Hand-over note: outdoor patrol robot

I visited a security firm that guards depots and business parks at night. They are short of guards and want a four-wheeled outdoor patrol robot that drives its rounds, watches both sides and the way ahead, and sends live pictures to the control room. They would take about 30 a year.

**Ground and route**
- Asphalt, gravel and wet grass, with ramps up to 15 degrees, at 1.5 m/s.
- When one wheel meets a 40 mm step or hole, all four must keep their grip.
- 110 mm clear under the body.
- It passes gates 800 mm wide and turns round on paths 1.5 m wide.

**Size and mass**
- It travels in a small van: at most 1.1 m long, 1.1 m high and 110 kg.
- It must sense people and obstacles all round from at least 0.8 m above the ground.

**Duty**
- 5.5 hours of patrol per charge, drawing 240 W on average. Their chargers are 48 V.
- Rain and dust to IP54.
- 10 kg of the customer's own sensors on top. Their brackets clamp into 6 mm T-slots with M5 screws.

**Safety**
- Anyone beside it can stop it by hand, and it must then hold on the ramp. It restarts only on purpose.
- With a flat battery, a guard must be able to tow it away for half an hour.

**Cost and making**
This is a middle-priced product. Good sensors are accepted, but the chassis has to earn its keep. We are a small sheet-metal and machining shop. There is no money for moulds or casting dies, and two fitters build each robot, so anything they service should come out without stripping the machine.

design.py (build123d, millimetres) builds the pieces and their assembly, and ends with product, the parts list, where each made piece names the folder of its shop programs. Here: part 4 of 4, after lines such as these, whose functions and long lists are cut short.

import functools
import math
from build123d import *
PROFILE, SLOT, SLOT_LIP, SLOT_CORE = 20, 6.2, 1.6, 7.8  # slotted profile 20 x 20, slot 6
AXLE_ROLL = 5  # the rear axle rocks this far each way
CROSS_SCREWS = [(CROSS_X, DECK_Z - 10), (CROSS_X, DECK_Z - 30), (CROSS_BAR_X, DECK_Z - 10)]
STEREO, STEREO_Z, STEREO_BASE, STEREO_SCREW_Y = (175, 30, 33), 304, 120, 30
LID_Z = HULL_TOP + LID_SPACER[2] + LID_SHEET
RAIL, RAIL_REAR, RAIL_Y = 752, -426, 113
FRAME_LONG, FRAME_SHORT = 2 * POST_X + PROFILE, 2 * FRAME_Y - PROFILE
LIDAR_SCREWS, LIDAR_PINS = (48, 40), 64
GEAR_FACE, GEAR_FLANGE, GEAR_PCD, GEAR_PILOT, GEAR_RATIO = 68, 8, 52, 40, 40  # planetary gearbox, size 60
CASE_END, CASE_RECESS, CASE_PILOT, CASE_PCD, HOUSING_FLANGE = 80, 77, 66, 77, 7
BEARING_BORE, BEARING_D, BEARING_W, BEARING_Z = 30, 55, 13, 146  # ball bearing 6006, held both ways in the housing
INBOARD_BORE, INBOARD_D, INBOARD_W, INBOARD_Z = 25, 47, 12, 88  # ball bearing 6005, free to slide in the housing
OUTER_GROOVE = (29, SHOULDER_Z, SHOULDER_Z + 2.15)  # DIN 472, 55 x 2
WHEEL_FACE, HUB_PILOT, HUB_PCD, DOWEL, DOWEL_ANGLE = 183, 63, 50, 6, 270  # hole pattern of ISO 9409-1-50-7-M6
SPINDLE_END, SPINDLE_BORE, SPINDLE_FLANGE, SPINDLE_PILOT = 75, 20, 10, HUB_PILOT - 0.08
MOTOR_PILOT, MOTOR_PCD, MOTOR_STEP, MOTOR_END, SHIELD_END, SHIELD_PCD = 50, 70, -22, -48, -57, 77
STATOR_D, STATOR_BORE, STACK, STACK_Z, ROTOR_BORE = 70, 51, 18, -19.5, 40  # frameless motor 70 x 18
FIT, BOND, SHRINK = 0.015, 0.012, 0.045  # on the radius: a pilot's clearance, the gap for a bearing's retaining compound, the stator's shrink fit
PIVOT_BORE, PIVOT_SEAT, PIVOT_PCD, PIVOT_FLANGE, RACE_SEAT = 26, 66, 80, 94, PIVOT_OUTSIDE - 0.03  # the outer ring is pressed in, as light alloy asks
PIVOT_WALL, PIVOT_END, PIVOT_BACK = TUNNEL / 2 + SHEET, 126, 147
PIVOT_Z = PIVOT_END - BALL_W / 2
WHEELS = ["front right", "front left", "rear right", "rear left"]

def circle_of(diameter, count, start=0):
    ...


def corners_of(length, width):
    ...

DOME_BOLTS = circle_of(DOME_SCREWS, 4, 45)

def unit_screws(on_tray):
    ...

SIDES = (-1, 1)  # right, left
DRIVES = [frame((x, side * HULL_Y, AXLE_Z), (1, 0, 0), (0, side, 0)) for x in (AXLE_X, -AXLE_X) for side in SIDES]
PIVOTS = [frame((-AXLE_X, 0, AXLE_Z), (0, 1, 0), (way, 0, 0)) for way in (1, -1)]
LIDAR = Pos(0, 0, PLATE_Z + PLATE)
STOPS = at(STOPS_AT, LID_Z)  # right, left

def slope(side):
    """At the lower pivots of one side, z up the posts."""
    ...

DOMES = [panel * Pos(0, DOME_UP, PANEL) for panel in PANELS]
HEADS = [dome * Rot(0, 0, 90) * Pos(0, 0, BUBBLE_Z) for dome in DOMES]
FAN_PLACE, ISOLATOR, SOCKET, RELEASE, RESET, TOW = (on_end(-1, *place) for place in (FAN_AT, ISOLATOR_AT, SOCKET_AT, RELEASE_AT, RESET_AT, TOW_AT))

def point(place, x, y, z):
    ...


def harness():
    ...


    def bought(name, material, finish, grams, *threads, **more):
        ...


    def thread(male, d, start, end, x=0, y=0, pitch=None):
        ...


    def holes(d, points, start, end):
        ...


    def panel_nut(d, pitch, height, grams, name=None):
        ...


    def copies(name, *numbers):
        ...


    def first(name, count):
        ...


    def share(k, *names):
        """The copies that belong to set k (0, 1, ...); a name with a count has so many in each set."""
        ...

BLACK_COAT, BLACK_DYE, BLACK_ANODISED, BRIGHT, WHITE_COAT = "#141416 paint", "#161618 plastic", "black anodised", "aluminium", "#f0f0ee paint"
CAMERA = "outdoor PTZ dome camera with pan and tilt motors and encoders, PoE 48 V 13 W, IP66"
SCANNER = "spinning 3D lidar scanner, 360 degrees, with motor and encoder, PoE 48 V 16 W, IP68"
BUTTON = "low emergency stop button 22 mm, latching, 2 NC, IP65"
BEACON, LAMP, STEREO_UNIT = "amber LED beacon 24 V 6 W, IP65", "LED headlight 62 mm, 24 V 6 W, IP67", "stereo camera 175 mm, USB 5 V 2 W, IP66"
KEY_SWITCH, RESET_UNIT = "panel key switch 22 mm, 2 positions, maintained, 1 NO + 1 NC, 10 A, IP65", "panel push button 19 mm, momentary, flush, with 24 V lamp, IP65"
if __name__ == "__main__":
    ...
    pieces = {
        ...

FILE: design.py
        "Release switch": bought(KEY_SWITCH, "PA6", "black plastic", 12, thread(True, 22, 0, -16, pitch=1.5)), "Release switch lock": bought(KEY_SWITCH, "zinc", "chrome", 20),
        "Release switch contacts": bought(KEY_SWITCH, "PA6", "grey plastic", 31),
        "Tow socket": bought("hold-to-run hand switch 24 V 3 A with 2 m lead and keyed plug, and its panel socket 22 mm with screw cap, IP65", "PA6", "black plastic", 16,
                             thread(True, 22, 0, -20, pitch=1.5)),
        "Reset button body": bought(RESET_UNIT, "stainless steel 304", "stainless steel", 21.6, thread(True, 19, 0, -16, pitch=1)), "Reset button": bought(RESET_UNIT, "PC", "blue plastic", 1),
        "Reset button nut": panel_nut(19, 1, 3, 4.2),
        "Panel nut": panel_nut(22, 1.5, 5, 10),
        "Emergency stop body": bought(BUTTON, "PA6", "#e8c24a plastic", 14, thread(True, 22, 0, -13, pitch=1.5)), "Emergency stop head": bought(BUTTON, "PA6", "#c4162e plastic", 14),
        "Emergency stop contacts": bought(BUTTON, "PA6", "grey plastic", 28), "Emergency stop nut": panel_nut(22, 1.5, 5, 10),
        "Headlight": bought(LAMP, "aluminium", BLACK_COAT, 55, thread(True, 20, 0, -16, pitch=1.5)), "Headlight lens": bought(LAMP, "PC", "#eaf4ff plastic", 15),
        "Headlight nut": panel_nut(20, 1.5, 5, 8),
        "Beacon base": bought(BEACON, "PC", "black plastic", 70), "Beacon lens": bought(BEACON, "PC", "#e8820c plastic", 50), "Beacon cap": bought(BEACON, "PC", "black plastic", 20),
        "Stereo camera": bought(STEREO_UNIT, "aluminium", BLACK_COAT, 225, *holes(3, circle_of(2 * STEREO_SCREW_Y, 2), 0, 7)), "Stereo lens": bought(STEREO_UNIT, "glass", "#3c4048 plastic", 2),
        "Stereo camera plug": bought(STEREO_UNIT, "PA6", "black plastic", 4),
        "Combined antenna": bought("combined GNSS, LTE and Wi-Fi antenna, three leads, stud M20, IP67", "ASA", "#1c1d20 plastic", 420, thread(True, 20, 0, -14, pitch=1.5)),
        "Combined antenna nut": panel_nut(20, 1.5, 5, 8),
        "Post antenna": bought("LTE post antenna, stud M16, IP67", "ASA", "black plastic", 55, thread(True, 16, 0, -12, pitch=1.5)), "Post antenna nut": panel_nut(16, 1.5, 4, 4),
        "Stub antenna": bought("Wi-Fi stub antenna on a bulkhead socket M8", "ASA", "black plastic", 9, thread(True, 8, 0, -10, pitch=0.75)), "Stub antenna nut": panel_nut(8, 0.75, 2.5, 1),
        "Lidar base": bought(SCANNER, "aluminium", BRIGHT, 170, *holes(4, corners_of(*LIDAR_SCREWS), 0, 8)), "Lidar window": bought(SCANNER, "PC", "#0e0e12 plastic", 25),
        "Lidar cap": bought(SCANNER, "aluminium", BRIGHT, 110), "Lidar rotor": bought(SCANNER, "aluminium", BLACK_COAT, 140),
        "Lidar plug": bought(SCANNER, "PA6", "black plastic", 10),
        "Dome camera body": bought(CAMERA, "aluminium", WHITE_COAT, 900, *holes(4, DOME_BOLTS, 0, 9)), "Dome camera bezel": bought(CAMERA, "PC", "black plastic", 60),
        "Dome camera window": bought(CAMERA, "PC", "#14161c plastic", 70), "Dome camera pan yoke": bought(CAMERA, "PC", "black plastic", 150),
        "Dome camera head": bought(CAMERA, "PC", "black plastic", 320),
    }

    # ---- What moves as one
    DRIVE_CASE = ("Drive housing", "Drive O-ring", ("Drive screw, thread lock", 6), "Gearbox housing", ("Gearbox screw, thread lock", 4), "Motor housing", ("Motor screw, thread lock", 4),
                  "Motor stator", "Motor windings",
                  "Motor Hall board", "Front motor bearing outer", "Rear motor bearing outer", "End shield", ("Shield screw, thread lock", 4), "Brake body", ("Brake screw, thread lock", 3),
                  "Encoder", ("Encoder screw", 2),
                  "Bearing housing", ("Bearing housing screw, thread lock", 6), "Wheel bearing outer", "Inboard bearing outer", "Housing circlip", "Shaft seal")
    WHEEL = ("Spindle", "Spindle nut, thread lock", "Hub dowel", "Gearbox output", "Wheel bearing inner", "Bearing spacer", "Inboard bearing inner", "Hub plate", ("Hub screw, thread lock", 7),
             "Rim disc", ("Wheel screw, thread lock", 4), "Rim barrel", ("Rim screw, thread lock", 6), "Tyre", "Inner tube")
    ROTOR = ("Rotor shaft", "Motor rotor", "Gearbox input", "Input key", "Brake key", "Front motor bearing inner", "Rear motor bearing inner", "Brake disc", "Encoder disc")
    CAMERAS = ("right", "left")
    bodies = {
        "frame": ["Floor-1"],
        "rear axle": ["Rear axle tube-1", *first("Trunnion", 2), *first("Trunnion screw, thread lock", 8), *first("Pivot shim", 2), *first("Pivot O-ring", 2), *first("Pivot bearing inner", 2),
                      *share(2, *DRIVE_CASE), *share(3, *DRIVE_CASE)],
        **{f"{name} wheel": share(k, *WHEEL) for k, name in enumerate(WHEELS)},
        **{f"{name} rotor": share(k, *ROTOR) for k, name in enumerate(WHEELS)},
        **{f"{name} camera yoke": share(k, "Dome camera pan yoke") for k, name in enumerate(CAMERAS)},
        **{f"{name} camera head": share(k, "Dome camera head") for k, name in enumerate(CAMERAS)},
        "lidar rotor": ["Lidar rotor-1"], **{f"{name} stop head": share(k, "Emergency stop head") for k, name in enumerate(CAMERAS)}, "isolator key": ["Isolator key-1"], "release lock": ["Release switch lock-1"], "reset button": ["Reset button-1"],
    }

    def way_of(place, x=0, y=0, z=0):
        return [round(v, 5) for v in point(place, x, y, z) - place.position]

    def hinge(name, on, moves, place, axis, **more):
        return {"name": name, "type": "hinge", "on": on, "moves": moves, "at": [round(v, 3) for v in place.position], "axis": axis, **more}

    X, Y, Z = [1, 0, 0], [0, 1, 0], [0, 0, 1]
    CARRIERS = ("frame", "frame", "rear axle", "rear axle")
    joints = [
        hinge("axle roll", "frame", "rear axle", PIVOTS[0], X, range=[-AXLE_ROLL, AXLE_ROLL], holds_by="load"),  # the ground moves it
        *[hinge(f"{name} {part}", on, f"{name} {part}", drive, Y) for part in ("wheel", "rotor") for name, on, drive in zip(WHEELS, CARRIERS, DRIVES)],
        *[hinge(f"{name} camera pan", "frame", f"{name} camera yoke", head, way_of(head, z=1)) for name, head in zip(CAMERAS, HEADS)],
        *[hinge(f"{name} camera tilt", f"{name} camera yoke", f"{name} camera head", head, way_of(head, y=1), range=[-90, 90]) for name, head in zip(CAMERAS, HEADS)],
        hinge("lidar", "frame", "lidar rotor", LIDAR, Z),
        hinge("isolator", "frame", "isolator key", ISOLATOR, X, range=[0, 90], holds_by=["Isolator key-1", "Isolator switch-1"]),  # its own detent
        hinge("brake release", "frame", "release lock", RELEASE, X, range=[0, 90], holds_by=["Release switch lock-1", "Release switch-1"]),
        {"name": "reset", "type": "slide", "on": "frame", "moves": "reset button", "at": list(RESET.position), "axis": X, "range": [0, 2.5], "holds_by": ["Reset button-1", "Reset button body-1"]},
        *[{"name": f"{name} emergency stop", "type": "slide", "on": "frame", "moves": f"{name} stop head", "at": list(STOPS[k].position), "axis": [0, 0, -1], "range": [0, 5],
           "holds_by": share(k, "Emergency stop head", "Emergency stop body")} for k, name in enumerate(CAMERAS)],
    ]

    def pairs(one, other, how, count, each=1):
        """Joins from the copies of one, so many to each copy of the other."""
        return [[f"{one}-{k + 1}", f"{other}-{k // each + 1}", how] for k in range(count)]

    joins = [
        # TIG fillet welds inside the hull, and round the doublers
        *pairs("Side wall", "Floor", "weld", 2, 2), *pairs("Pivot doubler", "Floor", "weld", 2, 2), *pairs("Buffer bridge", "Floor", "weld", 1), *pairs("Side wall", "Buffer bridge", "weld", 2, 2),
        *pairs("Corner bar", "Side wall", "glue", 4, 2), *pairs("Top bar", "Side wall", "glue", 2), *pairs("Backing strip", "Lid", "glue", 2, 2),
        *[[f"{end} plate-1", edge, "glue"] for k, end in enumerate(("Front", "Rear")) for edge in ("Floor-1", *first("Side wall", 2), *copies("Corner bar", k + 1, k + 3), *share(k, "End bar"))],
        # Retaining compound, and the pads' adhesive backs
        *pairs("Motor rotor", "Rotor shaft", "glue", 4), *pairs("Encoder disc", "Rotor shaft", "glue", 4),
        *pairs("Front motor bearing outer", "Motor housing", "glue", 4), *pairs("Rear motor bearing outer", "End shield", "glue", 4), *pairs("Battery pad", "Battery strap", "glue", 4, 2),
        *pairs("Motor stator", "Motor housing", "press", 4),  # shrunk in with the housing at 150 degrees; at 80 degrees the fit is still 0.04 tight
        *pairs("Front motor bearing inner", "Rotor shaft", "press", 4), *pairs("Rear motor bearing inner", "Rotor shaft", "press", 4),
        *pairs("Wheel bearing inner", "Spindle", "press", 4), *pairs("Inboard bearing inner", "Spindle", "press", 4), *pairs("Wheel bearing outer", "Bearing housing", "press", 4),
        *pairs("Shaft seal", "Bearing housing", "press", 4),
        *pairs("Charge socket cap", "Charge socket", "press", 1), *pairs("Hub dowel", "Spindle", "press", 4), *pairs("Pivot bearing outer", "Pivot housing", "press", 2),
        *pairs("Baffle insert", "Vent baffle", "press", 8, 4), *pairs("Hood insert", "Fan hood", "press", 4, 4),  # set with heat
        # Each post's gaskets snap behind the slots' lips, and their jaws grip a side panel and an end panel
        *pairs("Slot gasket", "Post", "snap", 8, 2),
        *[[f"Slot gasket-{2 * n + k + 1}", panel, "clamp"] for n in range(4) for k, panel in enumerate((f"Side panel-{n // 2 + 1}", ("Front panel-1", "Rear panel-1")[n % 2]))],
        *pairs("Rail cap", "Rail", "press", 4, 2), *pairs("Frame cap", "Frame side", "press", 4, 2),
        *pairs("Tyre", "Rim barrel", "press", 4),
    ]

    # ---- Order of assembly
    def put(names, way=None, travel=0, **more):
        return {"put": [names] if isinstance(names, str) else names, **({"from": list(way), "travel": travel} if way else {}), **more}

    def group(name, *steps):
        return {"group": name, "steps": list(steps)}

    def back(way):
        return [-v for v in way]

    def both_sides(name, count, travel, sign=1):
        """The copies on the right, then those on the left, from outside (1) or from inside (-1)."""
        return [put(share(k, (name, count)), (0, sign * side, 0), travel) for k, side in enumerate(SIDES)]

    def drive_steps(k):
        out, name = way_of(DRIVES[k], z=1), WHEELS[k]
        inward = back(out)

        def mine(*names):
            return share(k, *names)

        return [
            group(f"{name} shaft", put(mine("Rotor shaft")), put(mine("Front motor bearing inner", "Front motor bearing outer"), out, 35), put(mine("Motor rotor"), inward, 85),
                  put(mine("Rear motor bearing inner", "Rear motor bearing outer"), inward, 55), put(mine("Input key", "Brake key"), X, 10)),
            group(f"{name} motor", put(mine("Motor housing")), put(mine("Motor stator", "Motor windings", "Motor Hall board"), inward, 40), put(f"@{name} shaft", inward, 75),
                  put(mine("End shield"), inward, 55), put(mine(("Shield screw, thread lock", 4)), inward, 20), put(mine("Brake body", "Brake disc"), inward, 45),
                  put(mine(("Brake screw, thread lock", 3)), inward, 40),
                  put(mine("Encoder", "Encoder disc"), inward, 15), put(mine(("Encoder screw", 2)), inward, 22),
                  put(mine("Gearbox housing", "Gearbox input", "Gearbox output"), out, 25), put(mine(("Motor screw, thread lock", 4)), out, 20)),
            # A sleeve through the open inboard end backs the inner ring while the spindle is pressed in
            group(f"{name} bearing unit", put(mine("Bearing housing")), put(mine("Wheel bearing inner", "Wheel bearing outer"), out, 30), put(mine("Housing circlip"), out, 15),
                  put(mine("Shaft seal"), out, 12), put(mine("Spindle"), out, 100), put(mine("Bearing spacer"), inward, 75), put(mine("Inboard bearing inner", "Inboard bearing outer"), inward, 30),
                  put(mine("Spindle nut, thread lock"), inward, 15), put(mine("Hub dowel"), out, 12)),
            group(f"{name} drive", put(mine("Drive housing")), put(mine("Drive O-ring"), inward, 10), put(f"@{name} motor", inward, 125), put(mine(("Gearbox screw, thread lock", 4)), out, 22),
                  put(f"@{name} bearing unit", out, 35), put(mine(("Bearing housing screw, thread lock", 6)), out, 20)),
        ]

    def fit_drive(k):
        out = way_of(DRIVES[k], z=1)
        return [put(f"@{WHEELS[k]} drive", out, 110), put(share(k, ("Drive screw, thread lock", 6)), out, 25)]

    def wheel_steps(k):
        out, name = way_of(DRIVES[k], z=1), f"{WHEELS[k]} rim"
        return [group(name, put(share(k, "Rim barrel")), put(share(k, "Tyre", "Inner tube"), out, 105), put(share(k, "Rim disc"), out, 40), put(share(k, ("Rim screw, thread lock", 6)), out, 20),
                      put(share(k, "Hub plate"), out, 30), put(share(k, ("Wheel screw, thread lock", 4)), out, 25)),
                put(f"@{name}", out, 110), put(share(k, ("Hub screw, thread lock", 7)), out, 25)]

    def tower_side_steps(k):
        up, out = way_of(slope(SIDES[k]), z=1), way_of(DOMES[k], z=1)
        posts, steps = [], []
        for n, way in zip((2 * k, 2 * k + 1), (X, back(X))):
            foot, head = (share(2 * n + end, "Joint inner fork", "Post screw, thread lock") for end in (0, 1))
            posts.append(group(f"post {n + 1}", put(share(n, "Post")), put(share(2 * n, "Slot gasket"), back(way), 10), put(share(2 * n + 1, "Slot gasket"), back(out), 10)))
            steps += [put(f"@post {n + 1}", way, 15), put(foot[0], back(up), 15), put(foot[1], back(up), 40), put(head[0], up, 15), put(head[1], up, 40)]
        return [*posts, group(f"{CAMERAS[k]} tower side", put(share(k, "Side panel")), *steps,
                              put(share(k, "Dome camera body", "Dome camera bezel", "Dome camera window", "Dome camera pan yoke", "Dome camera head"), out, 20),
                              put(share(k, ("Dome camera screw, thread lock", 4)), back(out), 15))]

    DOWNWARD, REAR = back(Z), back(X)
    order = [
        *[step for k in range(4) for step in drive_steps(k)],
        group("rear axle", put("Rear axle tube-1"), put("Trunnion-1", X, 15), put("Trunnion-2", REAR, 15), put(share(0, ("Trunnion screw, thread lock", 4)), X, 20),
              put(share(1, ("Trunnion screw, thread lock", 4)), REAR, 20),
              *[put(share(k, name), way, 32) for k, way in enumerate((X, REAR)) for name in ("Pivot shim", "Pivot O-ring")],
              *fit_drive(2), *fit_drive(3)),
        *[group(f"pivot {k + 1}", put(share(k, "Pivot housing")), put(share(k, "Pivot bearing inner", "Pivot bearing outer"), way, 28)) for k, way in enumerate((REAR, X))],
        *[group(f"strap {k + 1}", put(share(k, "Battery strap")), put(share(k, ("Battery pad", 2)), DOWNWARD, 10)) for k in range(2)],
        *[group(f"baffle {k + 1}", put(share(k, "Vent baffle")), put(share(k, ("Baffle insert", 4)), (0, side, 0), 8)) for k, side in enumerate(SIDES)],
        group("hood", put("Fan hood-1"), put(first("Hood insert", 4), X, 10), put("Fan filter-1", X, 10)),
        group("cross member", put("Cross member-1"), put("Deck slot nut-1", back(Y), 45), put("Deck slot nut-2", Y, 45)),
        group("cross bar", put("Cross bar-1"), put("Deck slot nut-3", back(Y), 45), put("Deck slot nut-4", Y, 45)),
        group("deck", put("Deck-1"), put(first("Edging", 2), Z, 10),
              put([*first("Motor controller", 2), *first("Contactor", 2), *share(0, "Main fuse", "Branch fuses", "Minus bar", "Converter 24 V", "Converter 12 V", "Safety relay")], Z, 20),
              put(share(0, "Precharge unit", "Charge diode", "Backup supply", ("Release relay", 2), "Brake resistor"), Z, 20),
              put(first("Deck unit screw, thread lock", len(unit_screws(False))), Z, 15), put(first("Board standoff", 4), Z, 10), put("Main board-1", Z, 10),
              put(first("Board screw, thread lock", 4), Z, 10)),
        group("tray", put("Tray-1"), put("Edging-3", Z, 10), put(share(0, "Network switch", "Router", "Computer", "Lid plug block"), Z, 20),
              put(first("Tray unit screw, thread lock", len(unit_screws(True))), Z, 15)),
        group("front", put("Front plate-1"), put("End bar-1", REAR, 10), put(share(0, ("End bar screw, thread lock", 2)), X, 15),
              *[put(share(k, "Headlight", "Headlight lens"), X, 20) for k in range(2)], put(first("Headlight nut", 2), REAR, 18),
              put("Camera holder-1", X, 10), put(["Stereo camera-1", *first("Stereo lens", 2)], X, 10), put(first("Stereo camera screw, thread lock", 2), REAR, 15),
              put("Stereo camera plug-1", REAR, 12), put("Inertial sensor-1", REAR, 10), put(first("Inertial sensor screw, thread lock", 2), X, 12)),
        group("rear", put("Rear plate-1"), put("End bar-2", X, 10), put(share(1, ("End bar screw, thread lock", 2)), REAR, 15), put("@hood", REAR, 10), put(share(0, "Fan frame", "Fan rotor"), X, 10),
              put(first("Fan screw, thread lock", 4), X, 40), put(share(0, "Isolator switch", "Isolator key"), X, 30), put("Panel nut-1", REAR, 25),
              put("Charge socket-1", REAR, 28), put("Panel nut-2", X, 25), put("Charge socket cap-1", REAR, 12),
              put("Tow socket-1", REAR, 25), put("Panel nut-4", X, 20),
              put(share(0, "Release switch", "Release switch lock"), REAR, 20), put("Panel nut-3", X, 18), put("Release switch contacts-1", X, 10),
              put(share(0, "Reset button body", "Reset button"), REAR, 35), put("Reset button nut-1", X, 30)),
        *[group(f"rail {k + 1}", put(share(k, "Rail")), put(share(k, ("Rail slot nut", 4), ("Joint slot nut", 2)), X, RAIL), put(share(2 * k, "Rail cap"), REAR, 10),
                put(share(2 * k + 1, "Rail cap"), X, 10))
          for k in range(2)],
        *tower_side_steps(0), *tower_side_steps(1),
        group("lidar plate", put("Top plate-1"), put(share(0, "Lidar base", "Lidar window", "Lidar cap", "Lidar rotor", "Lidar plug"), Z, 10), put(first("Lidar screw, thread lock", 4), DOWNWARD, 15)),
        group("top frame", put("Frame side-1"), put(first("Frame end", 2), Y, 10), put("Frame side-2", Y, 10), *both_sides("Frame screw, thread lock", 2, 35),
              put(copies("Joint slot nut", 5, 6, 7, 8) + first("Plate slot nut", 4), X, FRAME_LONG), put(copies("Frame cap", 1, 3), X, 10), put(copies("Frame cap", 2, 4), REAR, 10),
              put(copies("Joint outer fork", 5, 6, 7, 8), DOWNWARD, 10), put(copies("Joint foot screw, thread lock", 5, 6, 7, 8), DOWNWARD, 35), put("@lidar plate", Z, 10),
              put(first("Top plate screw, thread lock", 4), Z, 15)),
        group("rear panel", put("Rear panel-1"), put("Panel grommet-1", REAR, 12)),
        group("tower", put("@right tower side"), put("Front panel-1", back(way_of(DOMES[0], z=1)), 15), put("@rear panel", back(way_of(DOMES[0], z=1)), 15),
              put("@left tower side", way_of(DOMES[1], z=1), 60), put("@top frame", Z, 35), put(copies("Joint pivot screw, thread lock", 5, 7), X, 24),
              put(copies("Joint pivot screw, thread lock", 6, 8), REAR, 24)),
        group("lid", put("Lid-1"), put("Lid grommet-1", Z, 8), put(first("Beacon grommet", 2), Z, 8), put(first("Beacon gasket", 2), Z, 8),
              *[put(share(k, "Beacon base", "Beacon lens", "Beacon cap"), Z, 10) for k in range(2)], put(first("Beacon screw seal", 4), Z, 20), put(first("Beacon screw", 4), Z, 35),
              put(first("Beacon nut", 4), DOWNWARD, 14),
              *[put(share(k, "Emergency stop body", "Emergency stop head"), Z, 18) for k in range(2)], put(first("Emergency stop nut", 2), DOWNWARD, 15),
              put(first("Emergency stop contacts", 2), DOWNWARD, 10),
              put("Combined antenna-1", Z, 18), put("Combined antenna nut-1", DOWNWARD, 16), put("Post antenna-1", Z, 16), put("Post antenna nut-1", DOWNWARD, 14),
              put("@rail 1", Z, 10), put("@rail 2", Z, 10), put(first("Backing strip", 2), DOWNWARD, 10), put(first("Rail screw seal", 8), DOWNWARD, 10),
              put(first("Rail screw, thread lock", 8), DOWNWARD, 15),
              put(first("Joint outer fork", 4), Z, 10), put(first("Joint foot screw, thread lock", 4), Z, 35), put("@tower", Z, 35),
              put(copies("Joint pivot screw, thread lock", 1, 3), X, 24), put(copies("Joint pivot screw, thread lock", 2, 4), REAR, 24)),

        put("Floor-1"), put("Pivot doubler-1", REAR, 15), put("Pivot doubler-2", X, 15), put("Buffer bridge-1", Z, 15),
        *both_sides("Side wall", 1, 20), put(first("Drain valve", 2), DOWNWARD, 10),  # the hull is welded and coated before the valves go in
        put(first("Roll buffer", 2), DOWNWARD, 170), put(first("Buffer screw, thread lock", 2), Z, 25), put(first("Deck standoff", 2), Z, 15), put(first("Deck standoff nut", 2), DOWNWARD, 12),
        put("Battery cradle-1", Z, 445), put(first("Strap post", 4), Z, 445), put(first("Cradle screw, thread lock", 4), DOWNWARD, 20),
        put("Front axle tube-1", X, 240), put(first("Tube shim", 2), Z, 120), *fit_drive(0), *fit_drive(1),
        put("@rear axle", DOWNWARD, 140), put("@pivot 1", X, 45), put("@pivot 2", REAR, 45), put(share(0, ("Pivot screw, thread lock", 4)), X, 20),
        put(share(1, ("Pivot screw, thread lock", 4)), REAR, 20),
        put("@cross member", Z, 300), put("@cross bar", Z, 280), *both_sides("Cross screw, thread lock", len(CROSS_SCREWS), 15),
        *[put(f"@baffle {k + 1}", (0, -side, 0), 10) for k, side in enumerate(SIDES)], *both_sides("Vent filter", 1, 10), *both_sides("Vent grille", 1, 10),
        *both_sides("Grille screw, thread lock", 4, 15), *both_sides("Stub antenna", 1, 14), *both_sides("Stub antenna nut", 1, 10, -1),
        *both_sides("Tray rail", 1, 15, -1), *both_sides("Small tray screw, thread lock", 3, 10), *both_sides("Tray screw, thread lock", 2, 15),
        put(first("Corner bar", 4), Z, 440), *both_sides("Corner screw, thread lock", 6, 15), put(first("Top bar", 2), Z, 20), *both_sides("Top bar screw, thread lock", 4, 15),
        put("Battery-1", Z, 445), put("@strap 1", Z, 275), put("@strap 2", Z, 275), put(first("Strap screw, thread lock", 4), Z, 20),
        put("@deck", Z, 265), put(first("Deck screw, thread lock", 6), Z, 12), put("Battery plug-1", Z, 25),
        put("@tray", Z, 120), put(first("Tray plate screw, thread lock", 4), Z, 15),
        put("@front", X, 30), put(share(0, ("End plate screw, thread lock", 8)), X, 15), put("@rear", REAR, 50), put(copies("End plate screw, thread lock", 9, 10, 11, 12), REAR, 15),
        put(first("Tow eye", 2), REAR, 10), put(first("Tow eye screw, thread lock", 4), REAR, 20),
        put("Lid gasket-1", Z, 10), put(first("Lid spacer", 6), Z, 8), put("@lid", Z, 80), put(first("Lid screw, thread lock", 6), Z, 20),  # the two under the cameras take an angled key
        *[step for k in range(4) for step in wheel_steps(k)],
    ]

    def held_to(face, register, *seats, places=()):
        """A turned piece's seating face and register; its close seats: radius, z, band, and the zone of their axis; and its close faces: radius, z, plus or minus."""
        features = [{"at": [r, 0, z], "size": band, "ra": 0.8, **({"position": zone[0]} if zone else {})} for r, z, band, *zone in seats]
        return {"general": "ISO 2768-mK", "datums": [[r, 0, z] for r, z in (face, register)], "features": features + [{"at": [r, 0, z], "place": band} for r, z, band in places]}

    tolerances = {
        "Spindle": held_to((15, WHEEL_FACE), (BEARING_BORE / 2, BEARING_Z + 6), (BEARING_BORE / 2, BEARING_Z + 6, "js6"), (INBOARD_BORE / 2, INBOARD_Z + 6, "js6", 0.02),
                           (SPINDLE_PILOT / 2, WHEEL_FACE - 5, "h6")),
        "Bearing housing": held_to((26, BEARING_Z), (BEARING_D / 2, BEARING_Z + 6), (BEARING_D / 2, BEARING_Z + 6, "JS7"), (INBOARD_D / 2, INBOARD_Z + 6, "H7", 0.03),
                                   (CASE_PILOT / 2 - FIT, CASE_END - 1, "h7", 0.03), places=[(BEARING_D / 2 + 1, OUTER_GROOVE[2], 0.05)]),
        "Drive housing": held_to((40, CASE_END), (CASE_PILOT / 2, CASE_END - 1.5), (CASE_PILOT / 2, CASE_END - 1.5, "H7"), (GEAR_PILOT / 2, GEAR_FACE + 2, "H7", 0.02)),
        "Motor housing": held_to((38, MOTOR_END), (STATOR_D / 2 - SHRINK, STACK_Z - 9), (STATOR_D / 2 - SHRINK, STACK_Z - 9, "JS7")),
        "Pivot housing": held_to((44, PIVOT_WALL), (PIVOT_SEAT / 2 - 0.15, PIVOT_WALL - 5), (RACE_SEAT / 2, PIVOT_Z, "JS7")),
    }

    def at_work(roll, pan, tilt, turns):
        cameras = {f"{name} camera {axis}": side * angle for side, name in zip(SIDES, CAMERAS) for axis, angle in (("pan", pan), ("tilt", tilt))}
        return {"roll": roll, "lidar": 360 * turns, **cameras}

    product = {
        "name": "four-wheeled outdoor security patrol robot",
        "yearly": 30,
        "pieces": pieces,
        "bodies": bodies,
        "joins": joins,
        "tolerances": tolerances,
        "joints": joints,
        "stops": [{"joint": "axle roll", "at": side * AXLE_ROLL, "between": ["Rear axle tube-1", *share(k, "Roll buffer")]} for k, side in enumerate(SIDES)],
        "couples": [{"follows": f"{name} rotor", "drive": f"{name} wheel", "ratio": GEAR_RATIO, "between": share(k, "Gearbox input", "Gearbox output"), "unit": True} for k, name in enumerate(WHEELS)],
        "drives": [
            # 1.25 N m through 40:1, less a tenth for friction; the controllers keep the peak under the gearbox's 90 N m; 410 degrees a second are 1.5 m/s
            *[{"joint": f"{name} wheel", "by": share(k, "Motor stator", "Motor rotor"), "rated": 45, "peak": 80, "speed": 410, "brake": True} for k, name in enumerate(WHEELS)],
            *[{"joint": f"{name} camera {axis}", "by": share(k, *by), "rated": 0.2, "peak": 0.4, "speed": 150} for k, name in enumerate(CAMERAS)
              for axis, by in (("pan", ("Dome camera body", "Dome camera pan yoke")), ("tilt", ("Dome camera pan yoke", "Dome camera head")))],
            {"joint": "lidar", "by": ["Lidar base-1", "Lidar rotor-1"], "rated": 0.02, "peak": 0.05, "speed": 3600},
        ],
        "rolls": {"along": X, "wheels": [[f"{name} wheel", *share(k, "Tyre")] for k, name in enumerate(WHEELS)]},
        "tools": [{"on": "Rail-1", "at": [-250, -RAIL_Y, LID_Z + PROFILE], "payload_kg": 10}],  # an allowance for added sensors
        "carries": [{"on": first("Rail", 2), "newtons": 100}],
        # 48 V: battery plug, 60 A fuse, isolator and two contactors in series feed both motor controllers (4 x 15 A at the peak, 10 and 6 mm2). A 10 A branch fuse behind the isolator feeds
        #   the converters. Each controller channel drives one motor (three phases and Hall lines, orange), reads its encoder (grey) and opens its brake (24 V, 0.4 A, then held at
        #   half voltage, 2.3 W; black). The battery reports its charge and temperature on the controllers' CAN bus.
        # Braking: the motors feed back into the 48 V line that both controllers share. What the battery refuses, when it is full or frozen, the front controller's chopper
        #   turns into heat in the brake resistor, from 57 V on (12 A, 1.5 mm2).
        # Charging, 10 A: socket, diode and a 15 A branch fuse, ahead of the isolator (4 mm2); the diode keeps the socket's contacts dead.
        # 24 V, converter, 6 A: main board (two beacons, two headlights and the fan on low-side switches, 1.1 A; safety relay and its coils, 0.4 A), the PoE switch (two cameras and the
        #   lidar, 2 A) and the backup supply's charger (0.3 A).
        # 12 V, converter, 10 A: computer (stereo camera and inertial sensor on USB, controllers on CAN, main board on RS-485) and router (six feeds: three from the combined antenna, and
        #   one each from the post and the stubs).
        # Stop: two buttons in series, each with two NC contacts, feed the safety relay (yellow). It drops both contactors, the precharge relay and both controllers' enable, so the brakes close even while the
        #   motors still feed the controllers. It does the same while the charging plug bridges the pilot contacts, or the release switch is turned.
        # Start: only the reset button starts it, and only if both mirror contacts show their contactors open; the main board lights that button. The first contactor and the precharge
        #   relay, which bridges the second, charge the controllers through 15 ohm (3.5 A, 30 ms); the second closes 0.5 s later, and then the enable.
        # Towing: the key switch, in series with the hand switch on the tow socket, feeds both release relays from the backup supply; they take each brake off its controller and open it (1.6 A, 45 minutes), with the main battery flat or off.
        # Every lead to the lid lets it rise 300 mm, and has its plug on top of the tray.
        "cables": harness(),
        "order": order,
        "show": [{"light": True, "seconds": 0.5}, {"move": at_work(700, 90, 50, 3), "seconds": 2}, {"move": at_work(1100, 200, -50, 6), "seconds": 2}, {"move": at_work(0, 0, 0, 9), "seconds": 2}],
        "spec": {"size": [930, 680, 978], "grams": 80000, "volts": 48, "watts": 240, "run_hours": 5.5, "ip": 54, "use": "vehicle, outdoor"},
    }
